We clean supermarkets, clinics and stations under contract, and our night crews run and repair their own machines. We need an autonomous robot that sweeps, scrubs and dries hard floors in one pass.

1. Volume is 300 robots a year. Aim for a works cost under €9,000 each, with no large tooling bill before the first delivery.
2. It cleans at least 1,000 m² an hour.
3. It carries 20 L of clean water and at least 3.5 L of dry debris.
4. It runs 3 hours on one of our fleet batteries, at an average of 750 W. The pack is 25.6 V, 100 Ah, 168 × 345 × 245 mm and 22 kg, and must come out without lifting anything off it.
5. To pass checkouts and turn in service lifts it is at most 620 mm wide, 1,100 mm long and 1,000 mm high.
6. It weighs at most 170 kg without water, for our tail lifts.
7. Fully loaded, it climbs a 1 in 12 ramp, crosses its crest, and can stop and hold there.
8. It leaves no wet track when it turns round shelf ends at a radius of about 300 mm.
9. Crews change all brushes without tools, with the robot standing on its wheels. They also empty debris and dirty water by hand.
10. People walk past while it works. Opening a cover to moving parts stops everything that moves. The emergency stop must not rely on software.
11. A dead robot can be pushed away by one person.
12. A filling hose left running at 10 L/min must not wet the electrics.

The maker is a general machine builder with fabrication, machining and electrical assembly. It has the usual outside suppliers for castings, mouldings, extrusions, rubber, printed parts, circuit boards and painting.

# The design

**What the floor and the ramp demand**

Fully loaded, the robot weighs about 180 kg with water and debris. On a 1 in 12 ramp the slope takes 180 × 9.81 × 0.083 = 147 N. I add 35 N for rolling and assume 100 N of brush and squeegee drag. At a 59 mm wheel radius that is 282 × 0.059 / 2 = 8.3 N m for each of two driven wheels.

For output, a 300 mm scrubbed path at 1.2 m/s gives 1,300 m²/h before overlap.

**Two small discs instead of one large one**

The scrubbing brushes sit behind the drive axle and ahead of the squeegee. One 300 mm disc starting at the same place would reach 150 mm further back than two 150 mm discs side by side. The robot is 964 mm long with two discs, so one disc would make it about 1,114 mm, over the limit. The two discs stand 152 mm apart, and their outer tufts splay until they meet on the centre line.

**Stacking water, battery and debris**

Debris and clean water go in the front bay, with the hopper low and the tank above it. The battery lies across the rear bay over the drive axle, and slides out through the right side. The recovery tank stands on a shelf above it. A single tank with a membrane would save room, but a membrane wears and is hard to rinse, and our customer pays for repairs. The clean tank has 4 mm walls. The recovery tank bears the suction and has 6 mm. Both are rotationally moulded HDPE, which needs only cheap moulds.

**A frame and shell without big tools**

At 300 a year and €9,000, injection moulds for the panels don't pay. The nose, the tail and their skirts are 6 mm ABS sheet, cut and bent hot. The flat sides are routed. Only the lid curves both ways, so it alone is vacuum formed.

The frame is laser-cut S235 plate, mostly 4.76 mm, with tabs that locate the plates for welding. A tube frame would be lighter but would need a larger fixture and many added brackets. The frame is the heaviest group, at an estimated 61 kg, and the mass limit allows it.

**Driving and steering**

Two driven wheels steer by their speed difference, and a sprung twin-wheel castor carries the nose. An in-line motor with brake and encoder is over 110 mm long before its gearbox. Only 82 mm lies between the centre line and each axle bracket. I therefore use right-angle worm gear motors with the motors upright. Each gives 11 N m rated and 22 N m peak, against the 8.3 N m needed.

The C45 wheel shaft runs in two 6004 bearings. Even if both wheels carried the whole robot, each would see 883 N, 44 mm outside the outer bearing's middle. That bends the 20 mm shaft to 883 × 44 / 785 = 50 MPa. At the hub's 18 mm step it is 883 × 27 / 573 = 42 MPa before notch, torque and shocks, so fatigue has yet to be worked out there. The outer bearing takes 883 × 66.5 / 22.5 = 2.6 kN, about half its static rating.

**Throwing debris into a drawer**

Two side brushes feed a 100 mm roller. A 100 W motor turns it at 2,250 × 20/60 = 750 rpm, so the tufts move at 3.9 m/s. They throw debris up a rubber ramp into a stainless hopper behind the door. Roller and motor ride on pivoted arms, free to move 12 mm up and 8 mm down, so the roller follows the floor as it wears.

To change the roller, the crew opens the door and removes two thumb screws and the left guard, then one knurled nut and the bearing cheek. The roller then slides off its hexagon shaft to the left. A blower draws the hopper's air through a pleated filter.

**Pressing and lifting the discs**

The steel scrub deck hangs on parallel links, so the discs stay level. An actuator presses it down through a spring of about 5.7 N/mm, which gives 115 N at the middle of its float. With about 115 N of deck weight, the discs share some 230 N. At a friction of 0.4 and a 50 mm mean radius each disc needs 2.3 N m, and its motor gives 4.5 N m.

The raised motors come within 5 mm of the rear floor, in an open arch where a hand could be. The 500 N actuator is therefore held to 190 N. That leaves about 75 N after the deck's weight, and a stalled lift is lowered again. With the stop pressed it can't be, so a trapped hand needs a manual release, which isn't in the model yet.

**A squeegee that follows the turn**

The suction port is 295 mm behind the axle. In a 300 mm turn a rigid squeegee would run 97 mm outside the discs' track, and its 481 mm of rubber overlaps that track by only 89 mm a side. The squeegee therefore trails from an upright post and swings 25° each way, which brings the port back by up to 61 mm. Its forks are open to the rear, so it slips off if it hooks. A wire rope through a swivelling block lifts it at any angle.

**Power, water and leads**

Current runs from the battery through a 100 A fuse, an isolator and a contactor to the drivers. One contact of the stop button opens the contactor's coil, and a second cuts the traction driver's torque. Coded switches at door and hopper are in series with both. The computer keeps its own 12 V supply.

Leads run through edged slots on both sides. The range sensors of the nose and of the tail each share one plugged loom, while cameras, screen and rear lights have leads of their own. A 35 mm suction hose joins the squeegee to the recovery tank. A welded dam round the filler drains out through the right side.

**Building it and opening it again**

The frame is welded and coated, then takes the drives, sweeper, deck and squeegee arm. Hopper, clean tank, switchgear with its leads, battery and recovery tank follow, then electronics and the other leads. The panels, lid and squeegee go on last. The nose lifts off after two screws, its loom plug and its camera's lead, which opens the fuse block and the control board.

**Check against the brief**

1. Cost: not costed; parts and moulds need quotes before release. Sheet panels, tabbed plates and bought drives serve the aim.
2. Output: not shown. 1,170 m²/h with a tenth of overlap leaves 15% of the hour for turns, refills and emptying, whose times must be added up.
3. Water and debris: met, about 20 L with the filler pipe full, and about 4.1 L.
4. Run time: met at 750 W with a new pack, 2,560 / 750 = 3.4 h. Below 88% of its capacity a pack falls short, so the buyer must say when packs are retired. Whether the average stays at 750 W is to be tested. The battery comes out sideways once the right panel is off: met.
5. Size: met, 550 × 964 × 880 mm, and about 1,005 mm long with the squeegee at full swing.
6. Mass: met on the sum of its parts, 150 kg before the harness.
7. Ramp: climbing is met on torque; the tyres' grip in the wet is still to be calculated. Holding needs 4.3 N m a wheel, and the 2 N m brakes act through 15:1: met. With a rigid castor, a sharp crest needs 485 / 4 / 12 = 10.1 mm under the sweeper guards. The sprung castor can sink 9 mm before its wheel meets the fork's head, which raises this to (485 + 12 × 9)² / (4 × 12 × 485) = 15.1 mm. In reverse the castor trails forward, and it is 15.7 mm. The guards' lower edges hang at 16 mm, less tyre squash and wear: not shown, so the guards must rise or the castor sink less. A finger fits under them and could reach the roller's belt, so a printed cover on the floating arm closes the belt's underside and both its ends.
8. Drying in turns: to be tested.
9. Brushes: met for the roller, and for the discs with the deck raised and the squeegee lifted and swung aside. Met for the side brushes too. Screwed on, they would need a hexagon key, so they have magnetic hubs with driving pins like the discs', and come off after a drop of 8 mm. The magnets' hold on a snagged brush has to be tested. Emptying by hand: met.
10. Guards and stop: the wiring cuts all drives without software; how long they coast must be measured. Only the cooling fan keeps running, a miss unless the guards cut it too or the buyer exempts it. Its finger guard covers just the inner side, and behind a plain round hole the blades would lie bare once the right panel is off for the battery. That panel lies flat on the side frame and leaves no room for a guard between them, so the frame itself is the grille. Its 37 holes of 8 mm are in line with the panel's, and the blades turn 11 mm behind its outer face. The holes pass a fifth less air than the panel's 9 mm ones. The dust blower's open outlet is within reach there too, and still lacks a grille. The roller's guard has no switch. Unscrewed, its 84 mm slip out under the shut door's skirt at 88 mm, so it needs a switch or a catch.
11. Pushing: to be tested. A lever lifts both brakes, but the worm gears must still turn backwards. If they lock, the gearboxes must change.
12. Overflow: about 13 L/min by 394 mm² × √(2g × 34 mm / 2.1), to be tested.

Three other weak spots stay open until the buyer says whether the sites allow them. The recovery tank's float shuts at 15 L, so it may need emptying before 20 L is used. At the pump's full 0.5 L/min the clean water lasts 40 minutes. At 16 mm, the low guards also stop the robot at any higher threshold.

design.py (build123d, millimetres) builds the pieces and their assembly, and ends with product, the parts list, where each made piece names the folder of its shop programs. Its other words: bodies: what moves as one, the first standing still; joins: how the copies of a body hold; joints: a tree, each at 0 in the pose drawn; stops: copies that meet at the end of a range; loops: pins that close a linkage; couples: gears, screws, belts and cables; followers: pushed along until they touch; rolls: how it runs on the floor; springs: their two ends; cables: drawn only; order: each copy with the way it comes from, and how far; show: about six seconds of the product at work; along: threaded on before the wire is fixed; carries: the load of its use; yearly: how many are made in a year; spec: the ratings, loads, sizes and flows of such a product; drives: what moves each axis; tools: tool points with their payload. Part 1 of 7:

FILE: design.py
"""Sweeper and scrubber robot. x runs rearward from the nose; the left side, with the door, is -y."""

import functools
import math

from build123d import *


SIDES = (-1, 1)  # left, right; the right side mirrors the left but has no door
THIN, SHEET, PLATE, HEAVY, THICK = 1.52, 3.04, 4.76, 6.35, 7.94  # 16 and 11 gauge, 3/16, 1/4 and 5/16 inch
BEND_R = {THIN: 2, SHEET: 3.5, PLATE: 5.5}
EDGE_BREAK = 0.3  # on cut edges that a hand meets
PITCH = {3: 0.5, 4: 0.7, 5: 0.8, 6: 1, 8: 1.25, 10: 1.5}  # ISO 261 coarse
CENTRE_HOLE, DRILL_POINT = (2.3, 2), 0.3  # mouth and depth at 60 degrees; height of a 118 degree point, in diameters
DOWEL_OVER, DOWEL_UNDER = 0.01, 0.02  # an m6 dowel is so much over its size, and the reamer for its press fit so much under
CLEAR = {3: 3.4, 4: 4.5, 5: 5.5, 6: 6.6, 8: 9, 10: 11}  # ISO 273 medium


def sin(degrees):
    return math.sin(math.radians(degrees))


def cos(degrees):
    return math.cos(math.radians(degrees))


def circle(d, count, first=45, about=(0, 0)):
    """Places on a bolt circle."""
    return [(about[0] + d / 2 * cos(first + k * 360 / count), about[1] + d / 2 * sin(first + k * 360 / count)) for k in range(count)]


def grid(us, vs):
    return [(u, v) for u in us for v in vs]


def pair(half, about=0):
    return about - half, about + half


def moved(places, about):
    return [(u + about[0], v + about[1]) for u, v in places]


def honeycomb(pitch, about, rings=3):
    steps = range(-rings, rings + 1)
    return moved([(pitch * (i + k / 2), pitch * k * sin(60)) for i in steps for k in steps if abs(i + k) <= rings], about)


# ---------------------------------------------------------------- shell
WALL = 6  # ABS panels and skirts
NOSE_X, TAIL_X, HALF_WIDTH, CORNER_R = 3, 732, 198, 68  # over the skirts
BOW_R, BOW_ANGLE, BOW_FLAT = 600, 7, 7  # the nose is bowed on each side of its flat middle
PANEL_Y = HALF_WIDTH - WALL
FRAME_Y = PANEL_Y - WALL
CORNER_Y = HALF_WIDTH - CORNER_R
NOSE_CORNER_X = NOSE_X + BOW_R * (1 - cos(BOW_ANGLE)) + BOW_FLAT * sin(BOW_ANGLE) + CORNER_R * cos(BOW_ANGLE)
TAIL_CORNER_X = TAIL_X - CORNER_R
NOSE_FLAT = CORNER_Y - (BOW_R - CORNER_R) * sin(BOW_ANGLE) - BOW_FLAT * cos(BOW_ANGLE)
SEAM, FRONT_SEAM_X, REAR_SEAM_X = 1, 78, 605
SKIRT_Z, ARCH_X, ARCH_Z, ARCH_R = 88, 459, 228, 70
PANEL_Z = 280  # the red panels run down behind the skirts
LAP_PLAY = 0.2  # the nose skirt stands off each leg of its panel by a bond line
BELT_LINE, BELT_R, BEVEL = [(0, 328), (530, 389), (740, 331)], 260, 4.5  # the skirts' top edge
LID_SEAM = [(0, 700), (20, 700.5), (78, 708), (172, 723), (293, 741), (374, 752), (454, 760), (535, 763), (608, 763), (740, 757)]
LID_WALL, LID_DRAFT, CREASE_R, EAVE_R, CREST_Z = 3, 3, 12, 6, 851
LID_ROWS = [  # x, crown, half width and height of the crease, height at the side
    (0, 704, 122, 703, 681), (22, 715, 145, 713, 693), (48, 727, 163, 724, 706), (82, 742, 171, 739, 719),
    (130, 762, 167, 759, 730), (186, 784, 155, 781, 740), (250, 806, 138, 803, 751), (315, 824, 121, 821, 762),
    (380, 840, 105, 837, 773), (440, 851, 92, 848, 783), (500, 855, 85, 852, 786), (560, 846, 93, 844, 784),
    (610, 830, 108, 829, 779), (655, 813, 121, 812, 773), (695, 790, 130, 789, 760), (736, 762, 130, 761, 739)]
POCKET = (20, 13, 4)  # length, width and depth of the recess round each panel screw
PANEL_SCREWS = [(95, 630), (443, 578), (593, 546)]
SKIRT_SCREWS = {-1: [(443, 361), (582, 298)], 1: [(94, 298), (400, 298), (575, 246)]}  # those on the right clear the battery's way
SEAM_FOOT_R = 4
TAIL_PANEL_SCREW, TAIL_SKIRT_SCREW = (627, 546), (627, 298)
CLEAT = (26, 18, 10)
NOSE_CLEAT, NOSE_CLEAT_HOLE, CLEAT_Y, CLEAT_AIR, NOSE_DOWEL = (32, 18, 10), 22, 49, 1, (6, 16)  # two screws under the lid hold the nose, which then lifts off two dowels
LID_PAD, LID_PADS = (24, 8, 3), [(260, 743), (480, 768)]  # they centre the lid on the frame
LID_SWING, LID_GRIP = 100, (160, 715, 70, 24)  # the lid is lifted at a notch in the right panel
LID_STAY, STAY_EAR, LID_CLEAT_Y = (-108, 775), 20, -62  # a wire rope from an ear of the main wall stops the open lid
LID_LOOP_X, LID_LOOP_Y, LID_LOOP_Z = 655, -156, 768  # its slack lies over the recovery tank
LID_LEAF_X, LID_LEAF, LID_KNUCKLE, LID_HINGE_YS, TAIL_LEAF_Z = 708, (160, 30, 2), 10, (-65, -25, 25, 65), 738  # length, reach and thickness
LID_CRANK, LEAF_GASKET = 5, (1, 0.8)  # the leaf rises so far to its knuckle; its gasket, free and fitted
INTAKE, OUTTAKE, LOUVRE_PITCH, LOUVRE_HOLE = (200, 662), (318, 682), 12, 9  # cooling air for computer and turbine

HINGE_X, HINGE_Y, HINGE_GAP, HINGE_LEAF, HINGE_LENGTH, KNUCKLE_D = 419, -197, 1.5, 1.2, 30, 6
HINGE_ZS = (178, 397, 549)
DOOR_TOP, DOOR_R, DOOR_SWING = 604, 35, 110
STILE_X, STILE, STILE_ZS = 383, 10, (150, 575)
STAY_X, STAY_Y, STAY_Z, STAY_LOOP_Z = 270, -160, 586, 483.5  # a wire rope stops the open door
HINGE_HOLES, HINGE_FRAME_Y, HINGE_DOOR_X = pair(8), -160, 400
LATCH_X, LATCH_Z, LATCH_BARREL, LATCH_SQUARE, LATCH_HOLES = 115, 450, 18, 8, (-65, -35)
SPEAKER, SPEAKER_D, GRILLE_PITCH, GRILLE_HOLE = (327, 343), 40, 5, 2.5
DOOR_LOOP_X, DOOR_LOOP_Y, DOOR_LOOP_ZS = 406, -105, (272, 302)  # the speaker's lead pays out of a loop as the door opens

SONAR_D, SONAR_TOP_Z, SONAR_LOW = 17, 675, (110, 174)
EYE_D, EYE_Y, EYE_Z = 12, 27, 206
TAIL_SENSOR_Z, TAIL_SONAR_Y, CLIFF_Y, CLIFF_TILT, BEACON_Y = 298, 110, 86, 45, -36  # for reversing and docking
SENSOR_BOX, SENSOR_PORTS, NOSE_BOX_TOP, TAIL_BOX_TOP = (80, 35, 18), (-33, -20, -7, 7, 20, 33), (0, 590), (90, 420)
LOOM_PLUG, LOOM_SOCKET, LOOM_SOCKET_Y, TOP_PORT_Y = (14, 36), (10, 10), -24, -6
GUARD_SWITCH, GUARD_MAGNET, GUARD_SWITCH_SCREWS = (36, 20, 16), (36, 16, 7), grid(pair(11), [0])  # door and hopper are interlocked
DOOR_SWITCH, DOOR_MAGNET_Z, HOPPER_SWITCH = (130, -164), 591, (-122, 207)
LIGHT, BEZEL, BEZEL_FLOOR, BEZEL_DRAFT, LIGHT_ZS = (244, 7.5, 2), 2.6, 2, 2, (495, 536)  # middles of the front and the rear strips
LEAD_D, LIGHT_LEAD = 8, -60  # holes for leads
NOSE_POD_Z, NOSE_POD_TILT, NOSE_POD_SCREWS, NOSE_CAMERA = 635, 23, grid(pair(30), [640]), (36, 15, 22)
SIDE_POD, SIDE_POD_SLOPE, SIDE_CAMERA = (641, 687), 58, (62, 13, 10)
SIDE_POD_SCREWS, SIDE_POD_LEAD = [(-42, 13), (0, 19)], (18, 8)  # along and across the pod
LIDAR_X, LIDAR_D, LIDAR_TOP, MAST_Z = 507, 30, 880, 818
COLLAR_D, COLLAR_GAP, COLLAR_Z = 74, 2.5, CREST_Z - LID_WALL
COLLAR_SCREWS, LIDAR_SCREWS = circle(54, 3, 0), grid(pair(18), pair(18))
STOP_BUTTON, STOP_HOLE, POWER_BUTTON, POWER_HOLE = (700, -108), 22.5, (662, -85), 16.5
BUTTON_GASKET, POD_BLEND = 1, 2.5
AERIAL_X, MICROPHONES = 590, [hole for x, y in ((440, 0), (LIDAR_X, 62)) for hole in grid((x - 5, x, x + 5), pair(2.5, y))]
SCREEN, SCREEN_Z, SCREEN_HOLES = (124, 84, 16), 676, grid(pair(52), pair(32))
ISOLATOR, ISOLATOR_PLATE_X, ISOLATOR_D, ISOLATOR_KNOB, ISOLATOR_DEPTH, ISOLATOR_SCREWS = (-54, 426), 706, 45, 34, 24, grid(pair(22), pair(22))
CHARGER, CHARGER_D, CHARGER_SCREWS = (ISOLATOR[0], 486), 28, grid(pair(16), pair(16))  # the socket for a cable charger

# ---------------------------------------------------------------- frame
INNER_Y = FRAME_Y - PLATE
FLOOR_Z, SILL_Z, REAR_FLOOR_Z = 115, 96, 256
FLOOR_TOP, REAR_FLOOR_TOP = FLOOR_Z + HEAVY, REAR_FLOOR_Z + PLATE
FRONT_WALL_X, MAIN_WALL_X, MAIN_WALL_TOP = 84, HINGE_X + HINGE_GAP, 745
BAY_X, REAR_X = FRONT_WALL_X + PLATE, MAIN_WALL_X + PLATE
FILTER_SHELF_Z, TANK_SHELF_Z, TOP_SHELF_Z, REAR_SHELF_Z, BRIDGE_Z = 222, 328, 606, 530, 456
FILTER_SHELF_TOP, TOP_SHELF_TOP = FILTER_SHELF_Z + PLATE, TOP_SHELF_Z + PLATE
SHELF_Y, OPENING_X, OPENING_TOP, BRIDGE_XS = -168, 99, 600, (626, 679)
MAST_FOOT_Z, MAST_HALF, MAST_SCREWS, TONGUE = 762, 30, grid(pair(18), (771, 793)), (122, 818)
RIB_XS, RIB_Y = (BRIDGE_XS[1], 717), -18
TAB, TAB_PLAY = 24, 0.3
TABS = {"rear floor": (480, 590), "rear shelf": (470, 560), "top shelf": (150, 350), "bridge": (642,), "axle bracket": (455, 486), "dock bracket": (704,)}  # on x
SHELF_TAB_YS, AXLE_TAB_ZS, SHORT_TAB, DRIVER_HOLE = pair(76), (125, 195), 14, 10
BATTERY_WAY, BATTERY_STOP, BATTERY_STOP_Y = ((430, 606), 524), (60, 20), 105  # the battery slides out through the right side frame, past the tail panel's edge
DUCT, DUCT_Y, DUCT_Z = (80, 24), 134, 241  # the harness passes both walls here
REAR_RISER, TOP_RISER, TANK_DUCT_Z = (660, 157), (58, 126), 580  # and here the rear floor, the top shelf and the front wall
LEAD_HOLE, DOOR_LEAD_Z, HOPPER_LEAD, GLAND_D, GLANDS = 10, 594, (412, -90), 12, grid([708], pair(125))  # the guard switches' and the dock contacts' leads
DAM, DAM_HEIGHT, OVERFLOW, OVERFLOW_D, OVERFLOW_WALL = (278, -20), 50, (395, 627), 25.4, 1.5  # the dam round the filler spills out through the right side

# ---------------------------------------------------------------- traction
AXLE_X, WHEEL_D, WHEEL_WIDTH, WHEEL_OUT = 542, 118, 48, 190
AXLE_Z, WHEEL_IN = WHEEL_D / 2, WHEEL_OUT - WHEEL_WIDTH
RIM_D, WEB_Y, WEB, WHEEL_BOLTS = 100, 159, 6, circle(54, 4, 0)
AXLE_BRACKET_Y, GEAR_CASE, WORM_X, AXLE_FLANGE_D, AXLE_BOLTS = 82.4, 80, -35, 76, circle(64, 4)
AXLE_HOUSING_Y = AXLE_BRACKET_Y + THICK
AXLE_BEARING, AXLE_BEARING_YS, AXLE_SEAL, AXLE_SEAL_Y = (20, 42, 12, 27), (93.5, 116), (20, 35, 7), 131  # 6004, DIN 3760
GEAR_SEAT, BEARING_SEAT = 19.98, 20.01  # g6 in the hollow shaft, k6 in the bearings
HUB_Y, HUB_BORE, HUB_LENGTH, HUB_PILOT = 139, 18, 42, 36
SHAFT_Y, GEAR_PILOT = 30, (36, 3)
KEY, KEY_DEPTH, KEYS = 6, 3.5, [(58, 32), (160, 32)]  # DIN 6885 A: middle and length
CASTOR_X, CASTOR_TRAIL, CASTOR_D, CASTOR_BLOCK, CASTOR_PLATE = 42, 15, 58, (63.5, 25.4), 3
CASTOR_BOLTS = grid(pair(24), pair(24))
CASTOR_TOP = FLOOR_Z - CASTOR_BLOCK[1]

# ---------------------------------------------------------------- sweeper
SIDE_BRUSH_X, SIDE_BRUSH_Y, SIDE_BRUSH_D, SIDE_BRUSH_TOP, SIDE_TUFTS = 42, 150, 195, 46, 64
SPINDLE_D, SPINDLE_FLANGE, SPINDLE_LENGTH, SPINDLE_CROSS_HOLE = 16, (48, 8), 67, (3, 38)
SPINDLE_BOSS, SPINDLE_SOCKET, SPINDLE_GRUB = (24, 44), 18, 58
GEARED_D = 42  # gearbox diameter
GEARED_MOTOR = 40  # motor diameter
GEARED_GEAR = 39.5  # gearbox length, longer with each stage
GEARED_CAN = 57  # motor length behind it
GEARED_ENC = 14  # encoder's length behind the motor, without its plug; 0 without one
GEARED_SHAFT = 12  # shaft diameter
GEARED_FLAT = 11  # shaft thickness at the flat
GEARED_CUT = 18  # length of the flat
GEARED_E = 25  # shaft length from the front face
GEARED_BOSS = 26  # centring boss diameter
GEARED_BH = 2.5  # centring boss height
GEARED_PCD = 35  # bolt circle
GEARED_N = 4  # tapped holes
GEARED_MS = 4  # thread of the holes
GEARED_DEEP = 7  # depth of the holes
SIDE_LUGS, SIDE_MOTOR_SCREWS = circle(36, 3, 15), circle(GEARED_PCD, GEARED_N)
SIDE_MAGNETS, SIDE_PLATE, SIDE_SPIGOT = circle(36, 3, 75), (20, 50, 2), (14, 3, 8)  # a magnetic hub like the discs'
ROLLER_X, ROLLER_D, ROLLER_LENGTH, ROLLER_HEX = 257, 100, 244, 12.7
ROLLER_Z = ROLLER_D / 2
BOX_Y, BOX_HALF, BOX_FLANGE, BOX_ARCH = 124.5, 57, 38, ROLLER_D + 3
ARM_Y, ARM_ZS, SWEEP_PIVOT, SWEEP_TAIL = 130, (22, 100), (404, 78), (443, 76)  # roller and motor float on two arms
CHEEK_Y = ARM_Y + SHEET
IDLER_Y, ROLLER_WAY = CHEEK_Y + SHEET, ROLLER_D + 4  # the roller is drawn out to the left, once guard and idler are taken off by hand
IDLER_STUD, IDLER_DOWELS, IDLER_TOP, LEFT_ARM_X, DOWEL = (317, 51), [(314, 72), (316, 30)], 80, 303, (4, 10)
SWEEP_RISE, SWEEP_DROP, SWEEP_HANGER_R = 12, 8, 14  # at the roller
SWEEP_ACTUATOR, SWEEP_ACTUATOR_Z, SWEEP_ACTUATOR_SCREWS = (30, 116), 100, grid(pair(22), (28, 88))
BOX_SCREWS = grid(pair(BOX_HALF + 30, ROLLER_X), pair(100))
FLAP, FLAP_TOP, FLAP_SCREW_Z, FLAP_SCREW_YS = 3, 68, 60, (-105, 0, 105)
WALL_FOOT, RAMP_LIP_Z, RAMP_TOP, RAMP_SCREW_Z, RAMP_BEVEL = ROLLER_Z, 3, 102, 95, (76, 88)
RAMP_R = BOX_HALF - FLAP
ROLLER_BEARING, ROLLER_BEARING_SCREWS = (10, 26, 8, 15.1), grid([0], pair(21.5))  # 6000
BELT_PITCH, BELT_WIDTH, BELT_CENTRES, BELT_SLOPE, PULLEY_TEETH, PULLEY_Y = 3, 9, 103.2, 10, (60, 20), 140.5  # HTD 3M, 330 long
ROLLER_MOTOR = (ROLLER_X + BELT_CENTRES * cos(BELT_SLOPE), ROLLER_Z + BELT_CENTRES * sin(BELT_SLOPE))
ROLLER_MOTOR_SCREWS = circle(42, 4)
BELT_COVER, BELT_COVER_SCREWS = (28, 3), [(214.5, 40), (325, 31.5)]  # its depth, and the thickness of its ears
GUARD_Y, GUARD_XS, GUARD_Z, GUARD_HOLES = 165, (187, 324), 16, [(199, 31), (263, 31), (315, 51)]
BELT_GUARD_X, BELT_GUARD_HALF, BELT_GUARD_Z, BELT_GUARD_HOLES = 351.5, 26.5, 19, [(-14, 56), (14, 56), (-7, 36), (7, 36)]
GUARD_SCREW_XS, GUARD_SCREW_Y = (212, 306, *pair(15, BELT_GUARD_X)), 175
GUARD_SCREWS = grid(GUARD_SCREW_XS[:2], [GUARD_SCREW_Y]) + grid(GUARD_SCREW_XS[2:], pair(GUARD_SCREW_Y))
LEFT_GUARD_TOP, GUARD_THUMB_SCREWS, GUARD_HANGER_Z, SILL_NOTCH = 100, grid(pair(57, ROLLER_X), [92]), 84, ((178, 332), 104)
THROAT_XS, THROAT_Y = (262, 316), 125
HOPPER_XS, HOPPER_YS, HOPPER_HEIGHT, BAFFLE_HEIGHT = (113, 390), (-143, INNER_Y), 99, 52
HOPPER_KEY, HOPPER_BAR, GRIP_D, GRIP = (17, (9, 25)), (236, 84), 7.94, (110, 36, 12)
HOPPER_SEAL, HOPPER_SEAL_WIDTH = 2.5, 9
DEFLECTOR_Z, DEFLECTOR_WING = 71, 36
RAIL, RAIL_HOLES = (250, 12, 6), pair(100)
RAIL_XS = (HOPPER_XS[0] - RAIL[1] / 2 - 0.5, HOPPER_XS[1] + RAIL[1] / 2 + 0.5)
FILTER_X, FILTER, FILTER_RIM, FILTER_SEAT, FILTER_SQUEEZE = 303, (180, 160, 25), 14, 27, 1
PLENUM_HEIGHT, BLOWER, BLOWER_EYE, BLOWER_SCREWS = 64, (112, 32), 72, circle(128, 3, 80)
FAN, FAN_HOLE, FAN_SCREWS = (92, 25), 8, grid(pair(41.25), pair(41.25))

# ---------------------------------------------------------------- scrub deck
DISC_X, DISC_Y, DISC_D, DISC_TOP, DISC_BACK = 663, 76, 150, 45, 18
DECK_Z, DECK_Y, DECK_LIP_Z = 77, 153, 52
GEAR_HEAD, DISC_MOTOR, DISC_SHAFT, DISC_PILOT = (67, 77), (105, 62), (14, 29), 40
DISC_MOTOR_SCREWS, DISC_LUGS, JET_X = circle(54, 4), circle(50, 3, 60), 614
DISC_FLANGE, DISC_MAGNET_D, DISC_MAGNETS, DISC_PLATE = 8, 8, circle(46, 3, 0), (36, 70, 2)
DISC_SPIGOT, LUG_HOLE, JET_ORIFICE = (25, 6, 15), 10, 1  # the spigot's tip, and the lengths of its straight part and of the whole
UPRIGHT_Y, UPRIGHT_XS = 135, (649, 694)
HANGER_X, HANGER_Y, LINK_ZS = 578, 130, (117, 153)
LINK, LINK_WIDTH, LINK_DEPTH, PIN_D, BUSH_D, BUSH_FLANGE, FORK_GAP = 72, 31.75, 25.4, 15.875, 19, (24, 3), 38.1
DECK_SLOPE = 10  # the links fall to the deck by this angle
DECK_PINS = [(HANGER_X + LINK * cos(DECK_SLOPE), z - LINK * sin(DECK_SLOPE)) for z in LINK_ZS]
DECK_EYE, DECK_ANCHOR = (622, 182), (655, 374)
ACTUATOR_CLOSED, ACTUATOR_LUG, ACTUATOR_PIN = 160, 11.6, 6
PLUNGER_HEAD, PLUNGER_UNDER, GUIDE_D, GUIDE_ZS = (25, 30), 10, 25.4, (451, 481)
SPRING_D, SPRING_WIRE, SPRING_COILS, SPRING_FREE, DECK_FLOAT = 24, 2.5, 6, 64, 20
SPRING_Z = DECK_ANCHOR[1] - PLUNGER_UNDER + PLUNGER_HEAD[1]
SPRING_FITTED = GUIDE_ZS[0] - BUSH_FLANGE[1] - SPRING_Z
DOCK_Y, DOCK_HOLE_XS, DOCK_HOLE_ZS = 137, (726, 742), (170, 147)
RELEASE_PIVOT, RELEASE_SWING, RELEASE_CABLES = (738, 150), 60, [(706, 5), (706, 11)]  # the brakes' release lever

# ---------------------------------------------------------------- squeegee
SWING_X, SWING, SWING_ZS, SWING_SCREW_ZS = 693, 25, (94, 148), (111, 131)
SWING_STOP, SWING_STOP_Z, POST_D, POST_DOWEL = (8, 50), 160, 25.4, ((0, 9), 6)  # the stop pin; the place and depth of the dowel that clocks the post
SQUEEGEE_SLOPE, SQUEEGEE_LIFT = 16, 35
SWING_PINS = [(722, z) for z in (103, 139)]
CARRIER_PINS = [(x + LINK * cos(SQUEEGEE_SLOPE), z - LINK * sin(SQUEEGEE_SLOPE)) for x, z in SWING_PINS]
BAR_Z, BLADE, BAND_Z, CHANNEL_Z = 42, 3, 16, 14
BAR_TOP = BAR_Z + SHEET
FRONT_ARC, REAR_ARC = (435, 385, 37), (545, 318.5, 49)  # each blade's centre on x, middle radius and half angle
BAND_SCREW_Z, FRONT_SCREWS, REAR_SCREWS = 30, (-32, -16, 0, 16, 32), (-42, -21, 0, 21, 42)
PORT, PORT_D, PORT_BORE, PORT_LENGTH = (837, 56), 34.925, 31.925, 32
STUD_X, STUD_Y, THUMB_NUT, CUFF = 812, 88, (24, 5), (46, 26)
BUMPER_X, BUMPER_Y, BUMPER_D, BUMPER_Z, BUMPER_WIDTH = 730, 245, 60, 54, 16
TRAIL_X, TRAIL_Y, TRAIL, TRAIL_D, TRAIL_BRACKET_Z = 875, 137, 14, 38, 72
WINCH, WINCH_OUT, ROPE_EYE, SHEAVE, SHEAVE_R = (696, 0, 503), 40, (791, 141), (730, 234), 16  # the squeegee's lift, on the centre line
BLOCK_X, BLOCK_STEM, BLOCK_GAP, KEEPER_WRAP = SHEAVE[0] - SHEAVE_R, (10, 7), 6.2, 55  # the lead block swivels about the rope, in a hollow stem

# ---------------------------------------------------------------- water, air and supply
TANK_WALL, WASTE_WALL, TANK_R, TANK_EDGE = 4, 6, 30, 10  # the recovery tank bears the vacuum
FLUTE_X, FLUTE_Y, FLUTE_R, FLUTE_DEPTH = 50, 118, 15, 3  # they stiffen the tanks' flats
CLEAN_TANK, CLEAN_AT = (306, 336, 222), (256, 9)  # 20 litres
WASTE_TANK, WASTE_AT = (278, 354, 218), (571, 0)  # 18 litres, of which 15 fill before the float shuts
CLEAN_Z, WASTE_Z = TANK_SHELF_Z + PLATE, REAR_SHELF_Z + PLATE
FILLER, FILLER_D, OUTLET, OUTLET_D, LEVEL, LEVEL_D = (96, -109), 58, (-80, 125), 16, (-85, -20), 22
FILLER_PIPE, FUNNEL_D, FUNNEL_Z = 50, 110, 745  # the filler stands under the lid
TURBINE_AT, TURBINE_SCREWS, AIR_D, EXHAUST = (75, 776), circle(92, 4), 36, (30, 50)  # the exhaust lies so far ahead of the wall and under the inlet
TURBINE, TURBINE_MOTOR, AIR_SPIGOT, COUPLING_XS = (112, 50), (76, 112), 20, (428, 471)
FLOAT_X, FLOAT_D, FLOAT_SEAT, FLOAT_BALL, FLOAT_TRAVEL = 505, 52, (30, 28), 42, 30  # the seat's bore, and its depth under the tank's top
HATCH, HATCH_D, INLET, INLET_D, DRAIN, DRAIN_D = (612, 0), 140, (672, 46), 36, (672, 98), 22
SPOUT_Z, SPOUT_X, SPOUT_LENGTH, STANDPIPE = 510, 790, 48, (186, 209)  # inlet and drain leave under the rear shelf; the inlet's window lies over the highest water
DRAIN_X, DRAIN_PIPE, DRAIN_HOSE, DRAIN_CLIP, CLIP_SCREWS = 748, 25.4, 31, (-100, 712), grid(pair(11), [0])
GASKET, GASKET_D, GASKET_GAP, VENT_D, VENT_PITCH = 8, 56, 5.7, 11, 13
BATTERY, BATTERY_X, BATTERY_PLUG = (168, 345, 245), 518, ((536, 566, 602), (108, 170), 16)
STRAP, STRAP_SLOT, STRAP_YS = (25, 1.5), 4.8, {"clean": 62, "waste": 136}
COCK, COCK_SIZE, COCK_SCREWS, COCK_PORT, COCK_THREAD, TANK_HOSE = (-98, 304), (25, 30), grid(pair(9), [0]), 35, (13.2, 1.337), 14  # G1/4; hose of 10 mm bore
COCK_X, STRAINER_X, STRAINER_PORT, OUTLET_PORT, CLEAN_DRAIN_Y, HOSE_HOLE = BAY_X + COCK_SIZE[0] / 2, 138, 30, 22, -140, 18
PUMP_AT, PUMP_SCREWS, VALVE_AT, VALVE_SCREWS = (138, 22), grid(pair(25), pair(38)), (176, -64), grid(pair(22), [0])
DRIVER, DRIVER_Z, DRIVER_SCREWS = (140, 88, 40, 4), 180, grid(pair(76), pair(34))  # a module's length, width, height and sockets a side
FUSE_BLOCK, FUSE_BLOCK_Z, FUSE_BLOCK_SCREWS = (110, 116, 40, 7), 315, grid(pair(40), pair(64))
CONVERTER, CONVERTER_Z, CONVERTER_SCREWS = (90, 70, 40, 2), 558, grid([0], pair(41))
COMPUTER, COMPUTER_X, COMPUTER_SCREWS = (140, 130, 52, 5), 190, grid(pair(45), pair(71))
FLANGE, SOCKET, SOCKET_PITCH, SOCKET_Z = 3, (6, 12), 16, 27
CONTACTOR_AT, CONTACTOR_SCREWS, FUSE_AT, BRANCH_FUSE_AT = (668, -95), grid(pair(34), [0]), (635, 100), (664, -48)
RELAY_AT, RELAY, RELAY_SCREWS = (684, 66), (32, 46), grid([0], pair(22))
STUD_D, STUD_LENGTH, STUD_PITCH, STUD_PAD = 8, 16, 26, (18, 1)
FUSE_STUDS = {fuses: grid([0], [(k - fuses / 2) * STUD_PITCH for k in range(fuses + 1)]) for fuses in (1, 2)}
FUSE_SCREWS = {fuses: grid([0], pair(21 + fuses * STUD_PITCH / 2)) for fuses in (1, 2)}
LUG, LUG_REACH, LUG_BARREL = (13, 2), 16, (9, 22)
BOARD, BOARD_R, BOARD_Z, BOARD_HOLES, BOARD_POST = (170, 124, 2), 3, 450, grid(pair(80), pair(57)), 10
BOARD_PLUGS = {  # seen from ahead
    "supply": (75, -21), "coil": (75, 7), "guards": (75, 21), "drive": (75, 36), "deck actuator": (-75, 28), "squeegee actuator": (-75, 4), "sweep actuator": (-75, -20),
    **dict(zip(("right brush", "right lights", "pump", "valve", "fan", "left lights", "left brush"), grid((-58, -36, -18, 0, 18, 36, 58), [-53]))),
    **dict(zip(("clean level", "waste level", "converter", "nose", "tail", "charge", "bus", "power button", "stop button"), grid((-65, -52, -39, -18, 9, 27, 39, 52, 65), [53])))}


# ================================================================ modelling aids
CUT, KEEP = Mode.SUBTRACT, Mode.INTERSECT
FAR = 1000
X, Y, Z = (1, 0, 0), (0, 1, 0), (0, 0, 1)
AHEAD, LEFT, DOWN = (-1, 0, 0), (0, -1, 0), (0, 0, -1)
cached = functools.cache


def across(y=0):
    """The side view's plane at y; its normal points to the left."""
    return Plane.XZ.offset(-y)


def block(xs, ys, zs, mode=Mode.ADD):
    """A box between two values on each axis."""
    with Locations((sum(xs) / 2, sum(ys) / 2, sum(zs) / 2)):
        Box(*(abs(b - a) for a, b in (xs, ys, zs)), mode=mode)


def rod(d, ends, places=((0, 0),), axis="z", mode=Mode.ADD):
    """Round bosses along an axis, at places given in the two other coordinates."""
    middle, k = sum(ends) / 2, "xyz".index(axis)
    with Locations(*[(*p[:k], middle, *p[k:]) for p in places]):
        Cylinder(d / 2, abs(ends[1] - ends[0]), rotation=((0, 90, 0), (90, 0, 0), (0, 0, 0))[k], mode=mode)


def bore(d, places=((0, 0),), ends=(-FAR, FAR), axis="z"):
    rod(d, ends, places, axis, CUT)


def tap(d, start, depth, places=((0, 0),), axis="z"):
    """A blind thread, with its core hole three pitches deeper."""
    bore(d, places, (start, start + depth), axis)
    bore(round(d - PITCH[d], 1), places, (start, start + depth + math.copysign(3 * PITCH[d], depth)), axis)


def outline(corners, plane=Plane.XY):
    """A closed sketch through corners (u, v) or (u, v, radius)."""
    with BuildSketch() as s:
        Polygon(*[c[:2] for c in corners], align=None)
        for u, v, r in (c for c in corners if len(c) == 3):
            fillet(s.vertices().sort_by_distance((u, v, 0))[0], r)
    face = s.sketch.face()
    return plane * (face if face.normal_at().Z > 0 else -face)


def oblong(us, vs, r=0, plane=Plane.XY):
    return outline([(us[i], vs[k], r) if r else (us[i], vs[k]) for i, k in ((0, 0), (1, 0), (1, 1), (0, 1))], plane)


def slots(length, width, places=((0, 0),), turn=0, plane=Plane.XY):
    with BuildSketch(plane) as s:
        with Locations(*places):
            SlotOverall(length, width, rotation=turn)
    return s.sketch


def mirrored(corners):
    """The whole outline from its half on +v."""
    return [*corners, *[(c[0], -c[1], *c[2:]) for c in reversed(corners)]]


def folded(line, t, plane=Plane.XY):
    """The section of a bent sheet whose metal lies left of the line."""
    points = [Vector(p) for p in line]
    lefts = [Vector(a.Y - b.Y, b.X - a.X).normalized() for a, b in zip(points, points[1:])]
    near, far = [line[0]], [tuple(points[0] + lefts[0] * t)[:2]]
    for p, a, b in zip(points[1:], lefts, lefts[1:]):
        q, outside = p + (a + b) * (t / (1 + a.dot(b))), a.cross(b).Z > 0
        near.append((p.X, p.Y, BEND_R[t] + t * outside))
        far.append((q.X, q.Y, BEND_R[t] + t * (not outside)))
    return outline([*near, line[-1], tuple(points[-1] + lefts[-1] * t)[:2], *reversed(far)], plane)


def turn(profile):
    """Revolves corners (diameter, z) or (diameter, z, radius) about z."""
    revolve(outline([(c[0] / 2, *c[1:]) for c in profile], Plane.XZ), Axis.Z)


def through(sketch, mode=CUT):
    extrude(sketch, FAR, both=True, mode=mode)


def at(point, way=Z, x_way=None):
    """A place whose z points along way."""
    return Location(Plane(origin=point, z_dir=way, x_dir=x_way or (Z if abs(Vector(way).Z) < 0.9 else X)))


def outward(x, z, y):
    """A place on each side, y from the middle, with z pointing out and x up."""
    return [at((x, side * y, z), (0, side, 0)) for side in SIDES]


def standing(y, t):
    """Places for a plate drawn in the side view, whose inner face is y from the middle."""
    return [Location(across(-y)), Location(across(y + t))]


def on_front_wall(z, off=0):
    return at((FRONT_WALL_X - off, 0, z), AHEAD, LEFT)


# ================================================================ standard parts
CAP_HEAD = {3: (5.5, 2.5), 4: (7, 3), 5: (8.5, 4), 6: (10, 5), 8: (13, 6), 10: (16, 8)}  # diameter, key
BUTTON_HEAD = {3: (5.7, 2), 4: (7.6, 2.5), 5: (9.5, 3), 6: (10.5, 4), 8: (14, 5)}
NUT, LOCK_RING = {4: (7, 3.2), 6: (10, 5.2), 8: (13, 6.8)}, 1.8  # across flats, height
WASHER = {4: (4.3, 9, 0.8), 5: (5.3, 10, 1), 6: (6.4, 12, 1.6), 8: (8.4, 16, 1.6)}
BIG_WASHER = {4: (4.3, 9, 0.8), 5: (5.3, 20, 1.5), 8: (8.4, 24, 2)}
TAPPING_HEAD = {2.9: (5.6, 2.4), 3.5: (6.6, 2.9), 4.2: (8, 3.1)}


def hexagon(flats, ends, mode=Mode.ADD):
    with BuildSketch(Plane.XY.offset(ends[0]), mode=Mode.PRIVATE) as s:
        RegularPolygon(flats / 2, 6, major_radius=False)
    extrude(s.sketch, ends[1] - ends[0], mode=mode)


@cached
def make_standard(name):
    """A screw, nut or washer by its name."""
    kind, size = name.rsplit(" ", 1)
    d, length = (*map(float, size.lstrip("M").split("x")), 0)[:2]
    with BuildPart() as p:
        if kind == "ISO4762":
            head, key = CAP_HEAD[d]
            turn([(0, -length), (0.8 * d, -length), (d, 0.1 * d - length), (d, 0), (head, 0), (head, 0.9 * d), (head - 0.2 * d, d), (0, d)])
            hexagon(key, (0.45 * d, d), CUT)
        elif kind == "ISO7380":
            head, key = BUTTON_HEAD[d]
            turn([(0, -length), (0.8 * d, -length), (d, 0.1 * d - length), (d, 0), (head, 0), (head, 0.1 * d), (0.82 * head, 0.36 * d), (1.25 * key, 0.55 * d), (0, 0.55 * d)])
            hexagon(key, (0.2 * d, d), CUT)
        elif kind == "TAPPING":
            head, high = TAPPING_HEAD[d]
            turn([(0, -length), (0.2 * d, -length), (d, 0.8 * d - length), (d, 0), (head, 0), (head, 0.55 * high), (0.68 * head, high), (0, high)])
            block(pair(0.4), pair(d / 2), (high / 2, high), CUT)
            block(pair(d / 2), pair(0.4), (high / 2, high), CUT)
        elif kind == "ISO4026":
            turn([(0, -length), (0.78 * d, -length), (d, 0.12 * d - length), (d, 0), (0, 0)])
            hexagon(d / 2, (-0.4 * d, 0), CUT)
        elif kind in ("ISO4032", "ISO10511"):
            flats, high = NUT[d]
            hexagon(flats, (0, high))
            if kind == "ISO10511":
                rod(0.92 * flats, (high, high + LOCK_RING))
            bore(d)
        else:
            hole, outside, thick = (WASHER if kind == "ISO7089" else BIG_WASHER)[d]
            rod(outside, (0, thick))
            bore(hole)
    return p.part


@cached
def make_ring(inside, outside, width):
    with BuildPart() as p:
        rod(outside, (0, width))
        bore(inside)
        chamfer(p.edges().filter_by(GeomType.CIRCLE), 0.3)
    return p.part


def make_inner_ring(bearing):
    return make_ring(bearing[0], bearing[3], bearing[2])


def make_outer_ring(bearing):
    return make_ring(bearing[3] + 0.2, bearing[1], bearing[2])


def dowel_seat(dowel):
    return round(dowel[0] - DOWEL_UNDER, 2)


def make_dowel(d, length):
    with BuildPart() as p:
        rod(d + DOWEL_OVER, (0, length))
        chamfer(p.edges().filter_by(GeomType.CIRCLE), d / 10)
    return p.part


def make_clinch_stud():
    with BuildPart() as p:
        turn([(0, 0), (5, 0), (5, 14.4), (3.8, 15), (0, 15)])
    return p.part


def make_knurled_nut():
    with BuildPart() as p:
        turn([(5, 0), (10, 0), (10, 6.5), (20, 6.5), (20, 11.5), (5, 11.5)])
    return p.part


def make_thumb_screw():
    with BuildPart() as p:
        turn([(0, -8), (3.2, -8), (4, -7.6), (4, 0), (8, 0), (8, 6), (16, 6), (16, 9.5), (0, 9.5)])
    return p.part


def make_flange_nut():
    with BuildPart() as p:
        hexagon(NUT[STUD_D][0], (0, 8))
        rod(17.9, (0, 1.2))
        bore(STUD_D)
    return p.part


def make_gland():
    with BuildPart() as p:
        turn([(0, -10), (GLAND_D, -10), (GLAND_D, 5.5), (16.7, 5.5), (16.7, 16.5), (GLAND_D, 22), (0, 22)])
        hexagon(15, (0, 3.5))
        bore(6.5)
    return p.part


def make_key(length):
    with BuildPart() as p:
        extrude(slots(length, KEY), KEY)
    return p.part


# ================================================================ shell
def plan(inset, z=0, wider=0):
    """The shell's outline from above, so far inside the skirts, and so much wider on each side."""
    r = CORNER_R - inset
    with BuildSketch(Plane.XY.offset(z)) as s:
        with BuildLine():
            flat = Line(*grid([NOSE_X + inset], pair(NOSE_FLAT + wider)))
            bow = JernArc(flat @ 1, (0, 1), BOW_R - inset, -BOW_ANGLE)
            land = PolarLine(bow @ 1, BOW_FLAT, 90 - BOW_ANGLE)
            nose = JernArc(land @ 1, land % 1, r, BOW_ANGLE - 90)
            side = Line(nose @ 1, (TAIL_CORNER_X, HALF_WIDTH + wider - inset))
            tail = JernArc(side @ 1, (1, 0), r, -90)
            mirror([bow, land, nose, side, tail], Plane.XZ)
            Line(tail @ 1, (TAIL_X - inset, -CORNER_Y - wider))
        make_face()
    return s.sketch


def under_lid():
    """The side view of all that lies below the lid's seam."""
    with BuildSketch(across()) as s:
        with BuildLine():
            Spline(*LID_SEAM)
            Polyline(LID_SEAM[-1], (LID_SEAM[-1][0], 0), (0, 0), LID_SEAM[0])
        make_face()
    return s.sketch


@cached
def panel_ring():
    """The red skin, before its seams."""
    with BuildPart() as p:
        extrude(plan(WALL, PANEL_Z), CREST_Z - PANEL_Z, dir=Z)
        through(plan(2 * WALL))
        through(under_lid(), KEEP)
    return p.part


@cached
def skirt_ring(wider=0):
    """The dark skin, which laps over the red one, before its seams."""
    nose, peak, tail = BELT_LINE
    with BuildPart() as p:
        extrude(plan(0, wider=wider), peak[1], dir=Z)
        through(outline([nose, (*peak, BELT_R), tail, (tail[0], SKIRT_Z), (0, SKIRT_Z)], across()), KEEP)
        chamfer([e for e in p.edges() if e.bounding_box().min.Z > nose[1] - 1 and e.bounding_box().size.Y < 2 * PANEL_Y], BEVEL)
        through(plan(WALL, wider=wider))
        through(outline([(ARCH_X, 0), (ARCH_X, ARCH_Z, ARCH_R), (tail[0], ARCH_Z), (tail[0], 0)], across()))
    return p.part


def on_bow(y, z):
    """A place on the nose skirt, square to its bow."""
    angle = math.copysign(math.degrees(math.asin(max(abs(y) - NOSE_FLAT - LAP_PLAY, 0) / BOW_R)), y)
    return at((NOSE_X + BOW_R * (1 - cos(angle)), y, z), (-cos(angle), sin(angle), 0))


def on_corner(end, side, above=0):
    """A place on the light strip at the nose (-1) or tail (1), so far above its middle."""
    way = Vector(end, side, 0).normalized()
    return at(Vector(TAIL_CORNER_X if end > 0 else NOSE_CORNER_X, side * CORNER_Y, LIGHT_ZS[end > 0] + above) + way * (CORNER_R - WALL), way)


def on_side_pod(along, aside):
    return (SIDE_POD[0] + along * cos(SIDE_POD_SLOPE) + aside * sin(SIDE_POD_SLOPE), SIDE_POD[1] - along * sin(SIDE_POD_SLOPE) + aside * cos(SIDE_POD_SLOPE))


def pierce(places, d, depth=2 * WALL):
    with Locations(*places):
        Cylinder(d / 2, 2 * depth, mode=CUT)


def recess(places, face_y):
    """Sunk screw seats in the side face at face_y."""
    extrude(slots(*POCKET[:2], places, plane=across(face_y)), POCKET[2], both=True, mode=CUT)
    bore(CLEAR[4], places, pair(2 * WALL, face_y), "y")


TOP_SONAR = at((NOSE_X + WALL, 0, SONAR_TOP_Z), AHEAD)
LOW_SONARS = [on_bow(side * SONAR_LOW[0], SONAR_LOW[1]) for side in SIDES]
EYES = [on_bow(side * EYE_Y, EYE_Z) for side in SIDES]
TAIL_SONARS, CLIFF_SENSORS, BEACON = ([at((TAIL_X, y, TAIL_SENSOR_Z), X) for y in ys] for ys in (pair(TAIL_SONAR_Y), pair(CLIFF_Y), [BEACON_Y]))
NOSE_POD = Pos(NOSE_X + WALL, 0, NOSE_POD_Z)
NOSE_LENS = at((-10.5, 0, 0), (-cos(NOSE_POD_TILT), 0, -sin(NOSE_POD_TILT)), Y)  # on the pod
SIDE_PODS = [Pos(SIDE_POD[0], side * PANEL_Y, SIDE_POD[1]) * Rot(0, SIDE_POD_SLOPE, 0) for side in SIDES]
SIDE_LENSES = [at((0, side * 11.5, 2), (0, side * sin(10), -cos(10)), X) for side in SIDES]  # on the pods
DOOR_EDGE = HINGE_X - HINGE_GAP
EXHAUST_AT = (MAIN_WALL_X - EXHAUST[0], TURBINE_AT[1] - EXHAUST[1])
TAIL_LEAF_SCREWS = grid(LID_HINGE_YS, [TAIL_LEAF_Z])


def make_nose_panel():
    with BuildPart() as p:
        add(panel_ring())
        block((FRONT_SEAM_X, FAR), pair(FAR), pair(FAR), CUT)
        through(Pos(0, 0, -SEAM / 2) * under_lid(), KEEP)
        pierce([TOP_SONAR], SONAR_D + 0.3)
        pierce([on_corner(-1, side, LIGHT_LEAD) for side in SIDES], LEAD_D)
        extrude(oblong(pair(21), (NOSE_POD_Z - 8, NOSE_POD_Z + 16.5), 3, Plane.YZ), 30, mode=CUT)  # for the camera
        bore(CLEAR[3], NOSE_POD_SCREWS, (0, 30), "x")
    return p.part


def make_nose_skirt():
    with BuildPart() as p:
        add(skirt_ring(LAP_PLAY))
        block((FRONT_SEAM_X, FAR), pair(FAR), pair(FAR), CUT)
        pierce(LOW_SONARS, SONAR_D + 0.3)
        pierce(EYES, EYE_D - 1.7)
    return p.part


def make_tail_panel():
    with BuildPart() as p:
        add(panel_ring())
        block((0, REAR_SEAM_X + SEAM / 2), pair(FAR), pair(FAR), CUT)
        through(Pos(0, 0, -SEAM / 2) * under_lid(), KEEP)
        for side in SIDES:
            recess([TAIL_PANEL_SCREW], side * PANEL_Y)
        pierce([on_corner(1, side, LIGHT_LEAD) for side in SIDES], LEAD_D)
        bore(CLEAR[3], [on_side_pod(*place) for place in SIDE_POD_SCREWS], axis="y")
        bore(LEAD_D, [on_side_pod(*SIDE_POD_LEAD)], axis="y")
        bore(CLEAR[4], [TAIL_SKIRT_SCREW], axis="y")
        # sensors, isolator, charger socket, screen, hoses, their clip and the lid's hinge
        pierce(TAIL_SONARS, SONAR_D + 2, 3 * WALL)
        pierce(CLIFF_SENSORS + BEACON, EYE_D, 3 * WALL)
        for d, place in ((ISOLATOR_KNOB + 4, ISOLATOR), (CHARGER_D + 4, CHARGER), (20, (0, SCREEN_Z))):
            bore(d, [place], axis="x")
        for (_, y), d in ((INLET, PORT_D), (DRAIN, DRAIN_PIPE)):
            through(oblong(pair(d / 2 + 3, y), (SPOUT_Z - SPOUT_LENGTH - 3, SPOUT_Z + d / 2 + 3), 8, Plane.YZ))
        bore(CLEAR[4], moved(SCREEN_HOLES, (0, SCREEN_Z)) + moved(CLIP_SCREWS, DRAIN_CLIP) + TAIL_LEAF_SCREWS, axis="x")
    return p.part


def seam_foot():
    """The rounded corners at the foot of the skirts' rear seam."""
    with BuildSketch(across()) as s:
        with Locations((REAR_SEAM_X, ARCH_Z)):
            Rectangle(SEAM + 2 * SEAM_FOOT_R, 2 * SEAM_FOOT_R)
        with Locations(*grid(pair(SEAM / 2 + SEAM_FOOT_R, REAR_SEAM_X), [ARCH_Z + SEAM_FOOT_R])):
            Circle(SEAM_FOOT_R, mode=CUT)
    return s.sketch

def make_tail_skirt():
    with BuildPart() as p:
        add(skirt_ring())
        block((0, REAR_SEAM_X + SEAM / 2), pair(FAR), pair(FAR), CUT)
        through(seam_foot())
        for side in SIDES:
            recess([TAIL_SKIRT_SCREW], side * HALF_WIDTH)
        # for the rope's lead block and the sensors
        through(oblong(pair(26), (0, REAR_FLOOR_Z + 2), 5, Plane.YZ))
        pierce(TAIL_SONARS, SONAR_D + 0.3)
        pierce(CLIFF_SENSORS + BEACON, EYE_D - 1.7)
    return p.part


def flank(side, front, rear):
    """Keeps one side of a skin between two seams."""
    block((front, rear), (0, side * FAR), (0, FAR), KEEP)


def make_side_panel(side):
    with BuildPart() as p:
        add(panel_ring())
        flank(side, FRONT_SEAM_X + SEAM, REAR_SEAM_X - SEAM / 2)
        if side < 0:
            through(outline([(0, 0), (MAIN_WALL_X, 0), (MAIN_WALL_X, DOOR_TOP + HINGE_GAP, DOOR_R + HINGE_GAP), (0, DOOR_TOP + HINGE_GAP)], across()))
        else:  # a tongue for the low screw, the lid's grip, the turbine's exhaust, the cooling air and the overflow
            x, z = SKIRT_SCREWS[side][-1]
            extrude(outline([(x - 60, PANEL_Z), (x - 15, z - 10, 8), (x + 15, z - 10, 8), (REAR_SEAM_X - SEAM / 2, PANEL_Z)], across(PANEL_Y)), WALL)
            through(slots(*LID_GRIP[2:], [(LID_GRIP[0], LID_GRIP[1] + 4)], 9, across()))
            bore(VENT_D, honeycomb(VENT_PITCH, EXHAUST_AT, 1), axis="y")
            bore(LOUVRE_HOLE, honeycomb(LOUVRE_PITCH, INTAKE) + honeycomb(LOUVRE_PITCH, OUTTAKE), axis="y")
            bore(OVERFLOW_D + 1.6, [OVERFLOW], axis="y")
        recess(PANEL_SCREWS, side * PANEL_Y)
        bore(CLEAR[4], SKIRT_SCREWS[side], axis="y")
    return p.part


def knuckle_room():
    through(slots(HINGE_LENGTH + 8, KNUCKLE_D + 1.5, [(HINGE_X, HINGE_ZS[0])], 90, across()))


def make_side_skirt(side):
    with BuildPart() as p:
        add(skirt_ring())
        flank(side, MAIN_WALL_X if side < 0 else FRONT_SEAM_X + SEAM, REAR_SEAM_X - SEAM / 2)
        if side < 0:
            knuckle_room()
        through(seam_foot())
        recess(SKIRT_SCREWS[side], side * HALF_WIDTH)
    return p.part


def make_door():
    front, low = FRONT_SEAM_X + SEAM, SKIRT_Z + 4
    with BuildPart() as p:
        extrude(outline([(front, low), (DOOR_EDGE, low), (DOOR_EDGE, DOOR_TOP, DOOR_R), (front, DOOR_TOP)], across(-FRAME_Y)), WALL)
        bore(LATCH_BARREL + 0.4, [(LATCH_X, LATCH_Z)], axis="y")
        bore(CLEAR[4], [(LATCH_X, LATCH_Z + z) for z in LATCH_HOLES], axis="y")
        bore(SPEAKER_D - 6, [SPEAKER], axis="y")
    return p.part


def make_door_skirt():
    with BuildPart() as p:
        add(skirt_ring())
        flank(-1, FRONT_SEAM_X + SEAM, DOOR_EDGE)
        knuckle_room()
        bore(GRILLE_HOLE, honeycomb(GRILLE_PITCH, SPEAKER), axis="y")
    return p.part


HINGE_SCREW_ZS = [z + dz for z in HINGE_ZS for dz in HINGE_HOLES]


def make_door_stile():
    with BuildPart() as p:
        extrude(oblong((STILE_X, DOOR_EDGE), STILE_ZS, 2), STILE)
        bore(2.8, grid([HINGE_DOOR_X], HINGE_SCREW_ZS))
    return p.part


def make_cleat():
    with BuildPart() as p:
        block((0, CLEAT[0]), pair(CLEAT[1] / 2), (0, CLEAT[2]))
        bore(3.4, [(CLEAT[0] / 2, 0)])
    return p.part


def make_nose_cleat():
    with BuildPart() as p:
        block((0, NOSE_CLEAT[0]), pair(NOSE_CLEAT[1] / 2), (0, NOSE_CLEAT[2]))
        bore(CLEAR[6], [(NOSE_CLEAT_HOLE, 0)])
    return p.part


def lid_section(k, wall):
    """Row k of the hump, or of the room that lies one wall inside it."""
    x, crown, half, crease, edge = LID_ROWS[k]
    before, after = LID_ROWS[max(k - 1, 0)], LID_ROWS[min(k + 1, len(LID_ROWS) - 1)]
    rise, spread, climb, lift = ((b - a) / (after[0] - before[0]) for a, b in zip(before[1:], after[1:]))
    fall = (crease - edge) / (PANEL_Y - half)
    top, side = wall * math.hypot(1, rise), wall * math.hypot(1, fall, (climb + fall * spread + lift) / 2)
    knee, eave = Vector(half - (side - top) / fall, crease - top), Vector(HALF_WIDTH, edge - side - fall * WALL)
    belly = (knee + eave) / 2 + Vector(0, (eave.X - knee.X) / 40)
    with BuildSketch(Plane.YZ.offset(x)) as s:
        with BuildLine():
            ThreePointArc((-knee.X, knee.Y), (0, crown - top), knee)
            slope = [ThreePointArc(knee, belly, eave), Line(eave, (eave.X, TOP_SHELF_Z))]
            mirror(slope, Plane.YZ)
            Line((-eave.X, TOP_SHELF_Z), (eave.X, TOP_SHELF_Z))
        make_face()
        fillet(s.vertices().sort_by(Axis.Y)[-2:], CREASE_R - wall)
    return s.sketch.face()


@cached
def lid_body(wall):
    """The hump, cut to the shell's outline by a drafted rim that climbs with the seam, and flat at its crest."""
    (x0, z0), (x1, z1) = LID_SEAM[1], LID_SEAM[-3]
    rims = [plan(WALL + wall + height * sin(LID_DRAFT)).face().transform_geometry(Matrix([[1, 0, 0, 0], [0, 1, 0, 0], [(z1 - z0) / (x1 - x0), 0, 1, z0 + height]]))
            for height in (-100, 130)]
    with BuildPart() as p:
        loft([lid_section(k, wall) for k in range(len(LID_ROWS))])
        loft(rims, ruled=True, mode=KEEP)
        slopes = [edge for face in p.faces() if face.normal_at().Z > 0.2 for edge in face.edges()]
        fillet([edge for face in p.faces() if abs(face.normal_at().Z) < 0.2 for edge in face.edges() if edge in slopes], EAVE_R - wall)
        split(bisect_by=Plane.XY.offset(CREST_Z - wall), keep=Keep.BOTTOM)
    return p.part


@cached
def on_lid(x, y):
    """A place on the lid, square to its skin."""
    point, normal = max(lid_body(0).find_intersection_points(Axis((x, y, 0), Z)), key=lambda hit: hit[0].Z)
    return at(point, normal * math.copysign(1, normal.Z), Vector(Y).cross(normal))


def lid_leaf():
    """The seat of the hinge's leaf on its gasket; x runs down the slope to the knuckle."""
    return on_lid(LID_LEAF_X, 0) * Pos(0, 0, LEAF_GASKET[1])


def lid_axis():
    return (lid_leaf() * Pos(LID_LEAF[1], 0, LID_CRANK)).position


@cached
def make_lid():
    with BuildPart() as p:
        add(lid_body(0))
        add(lid_body(LID_WALL), mode=CUT)
        through(under_lid())
        bore(COLLAR_D + 2 * COLLAR_GAP, [(LIDAR_X, 0)])  # it opens clear of the lidar
        bore(GRILLE_HOLE, MICROPHONES)
        pierce([lid_leaf() * Pos(0, y, 0) for y in LID_HINGE_YS], CLEAR[4], 2 * LID_WALL)
        pierce([on_lid(AERIAL_X, 0)], LEAD_D, 2 * LID_WALL)
        pierce([on_lid(*STOP_BUTTON)], STOP_HOLE, 2 * LID_WALL)
        pierce([on_lid(*POWER_BUTTON)], POWER_HOLE, 2 * LID_WALL)
    return p.part


def make_lid_pad():
    with BuildPart() as p:
        extrude(oblong(pair(LID_PAD[1] / 2), pair(LID_PAD[0] / 2), 2), LID_PAD[2])
    return p.part


def make_lid_leaf():
    """The torque hinge's cranked leaf on the lid, with the middle knuckle."""
    length, reach, t = LID_LEAF
    knuckle = [(reach, LID_CRANK)]
    with BuildPart() as p:
        extrude(outline([(-8, 0), (5, 0), (reach, LID_CRANK - t / 2), (reach, LID_CRANK + t / 2), (4.8, t), (-8, t)], across()), length / 2, both=True)
        for side in SIDES:
            bore(LID_KNUCKLE + 1, knuckle, (side * length / 4, side * FAR), "y")
        rod(LID_KNUCKLE, pair(length / 4), knuckle, "y")
        bore(6, knuckle, axis="y")
        bore(CLEAR[4], grid([0], LID_HINGE_YS))
    return p.part


def make_leaf_gasket():
    with BuildPart() as p:
        block((-8, 5), pair(LID_LEAF[0] / 2), (-LEAF_GASKET[0], 0))
        bore(CLEAR[4], grid([0], LID_HINGE_YS))
    return p.part


def make_tail_leaf():
    """Its cranked leaf on the tail panel, with the outer knuckles and the pin."""
    (length, _, t), (x, _, z), face = LID_LEAF, lid_axis(), TAIL_X - WALL
    with BuildPart() as p:
        extrude(outline([(face, TAIL_LEAF_Z - 8), (face + t, TAIL_LEAF_Z - 8), (face + t, z - 16), (x + t / 2, z - 2), (x - t / 2, z - 1), (face, z - 15.5)], across()), length / 2, both=True)
        rod(LID_KNUCKLE, pair(length / 2), [(x, z)], "y")
        bore(LID_KNUCKLE + 1, [(x, z)], pair(length / 4 + 0.1), "y")
        rod(6, pair(length / 2), [(x, z)], "y")
        bore(CLEAR[4], TAIL_LEAF_SCREWS, axis="x")
    return p.part


def make_hinge_plate():
    """It takes the hinge's screws inside the tail panel."""
    with BuildPart() as p:
        extrude(oblong(pair(LID_LEAF[0] / 2), pair(12, TAIL_LEAF_Z), 4), SHEET)
        bore(4, TAIL_LEAF_SCREWS)
    return p.part


COLLAR_SEAT = 8
COLLAR = [(LIDAR_D + 1, 0), (COLLAR_D, 0), (COLLAR_D, 4.5), (66, COLLAR_SEAT), (43, COLLAR_SEAT), (43, 10.5), (41, 11.5), (LIDAR_D + 1, 11.5)]


def make_lidar_collar():
    with BuildPart() as p:
        turn(COLLAR)
        bore(CLEAR[3], COLLAR_SCREWS)
    return p.part
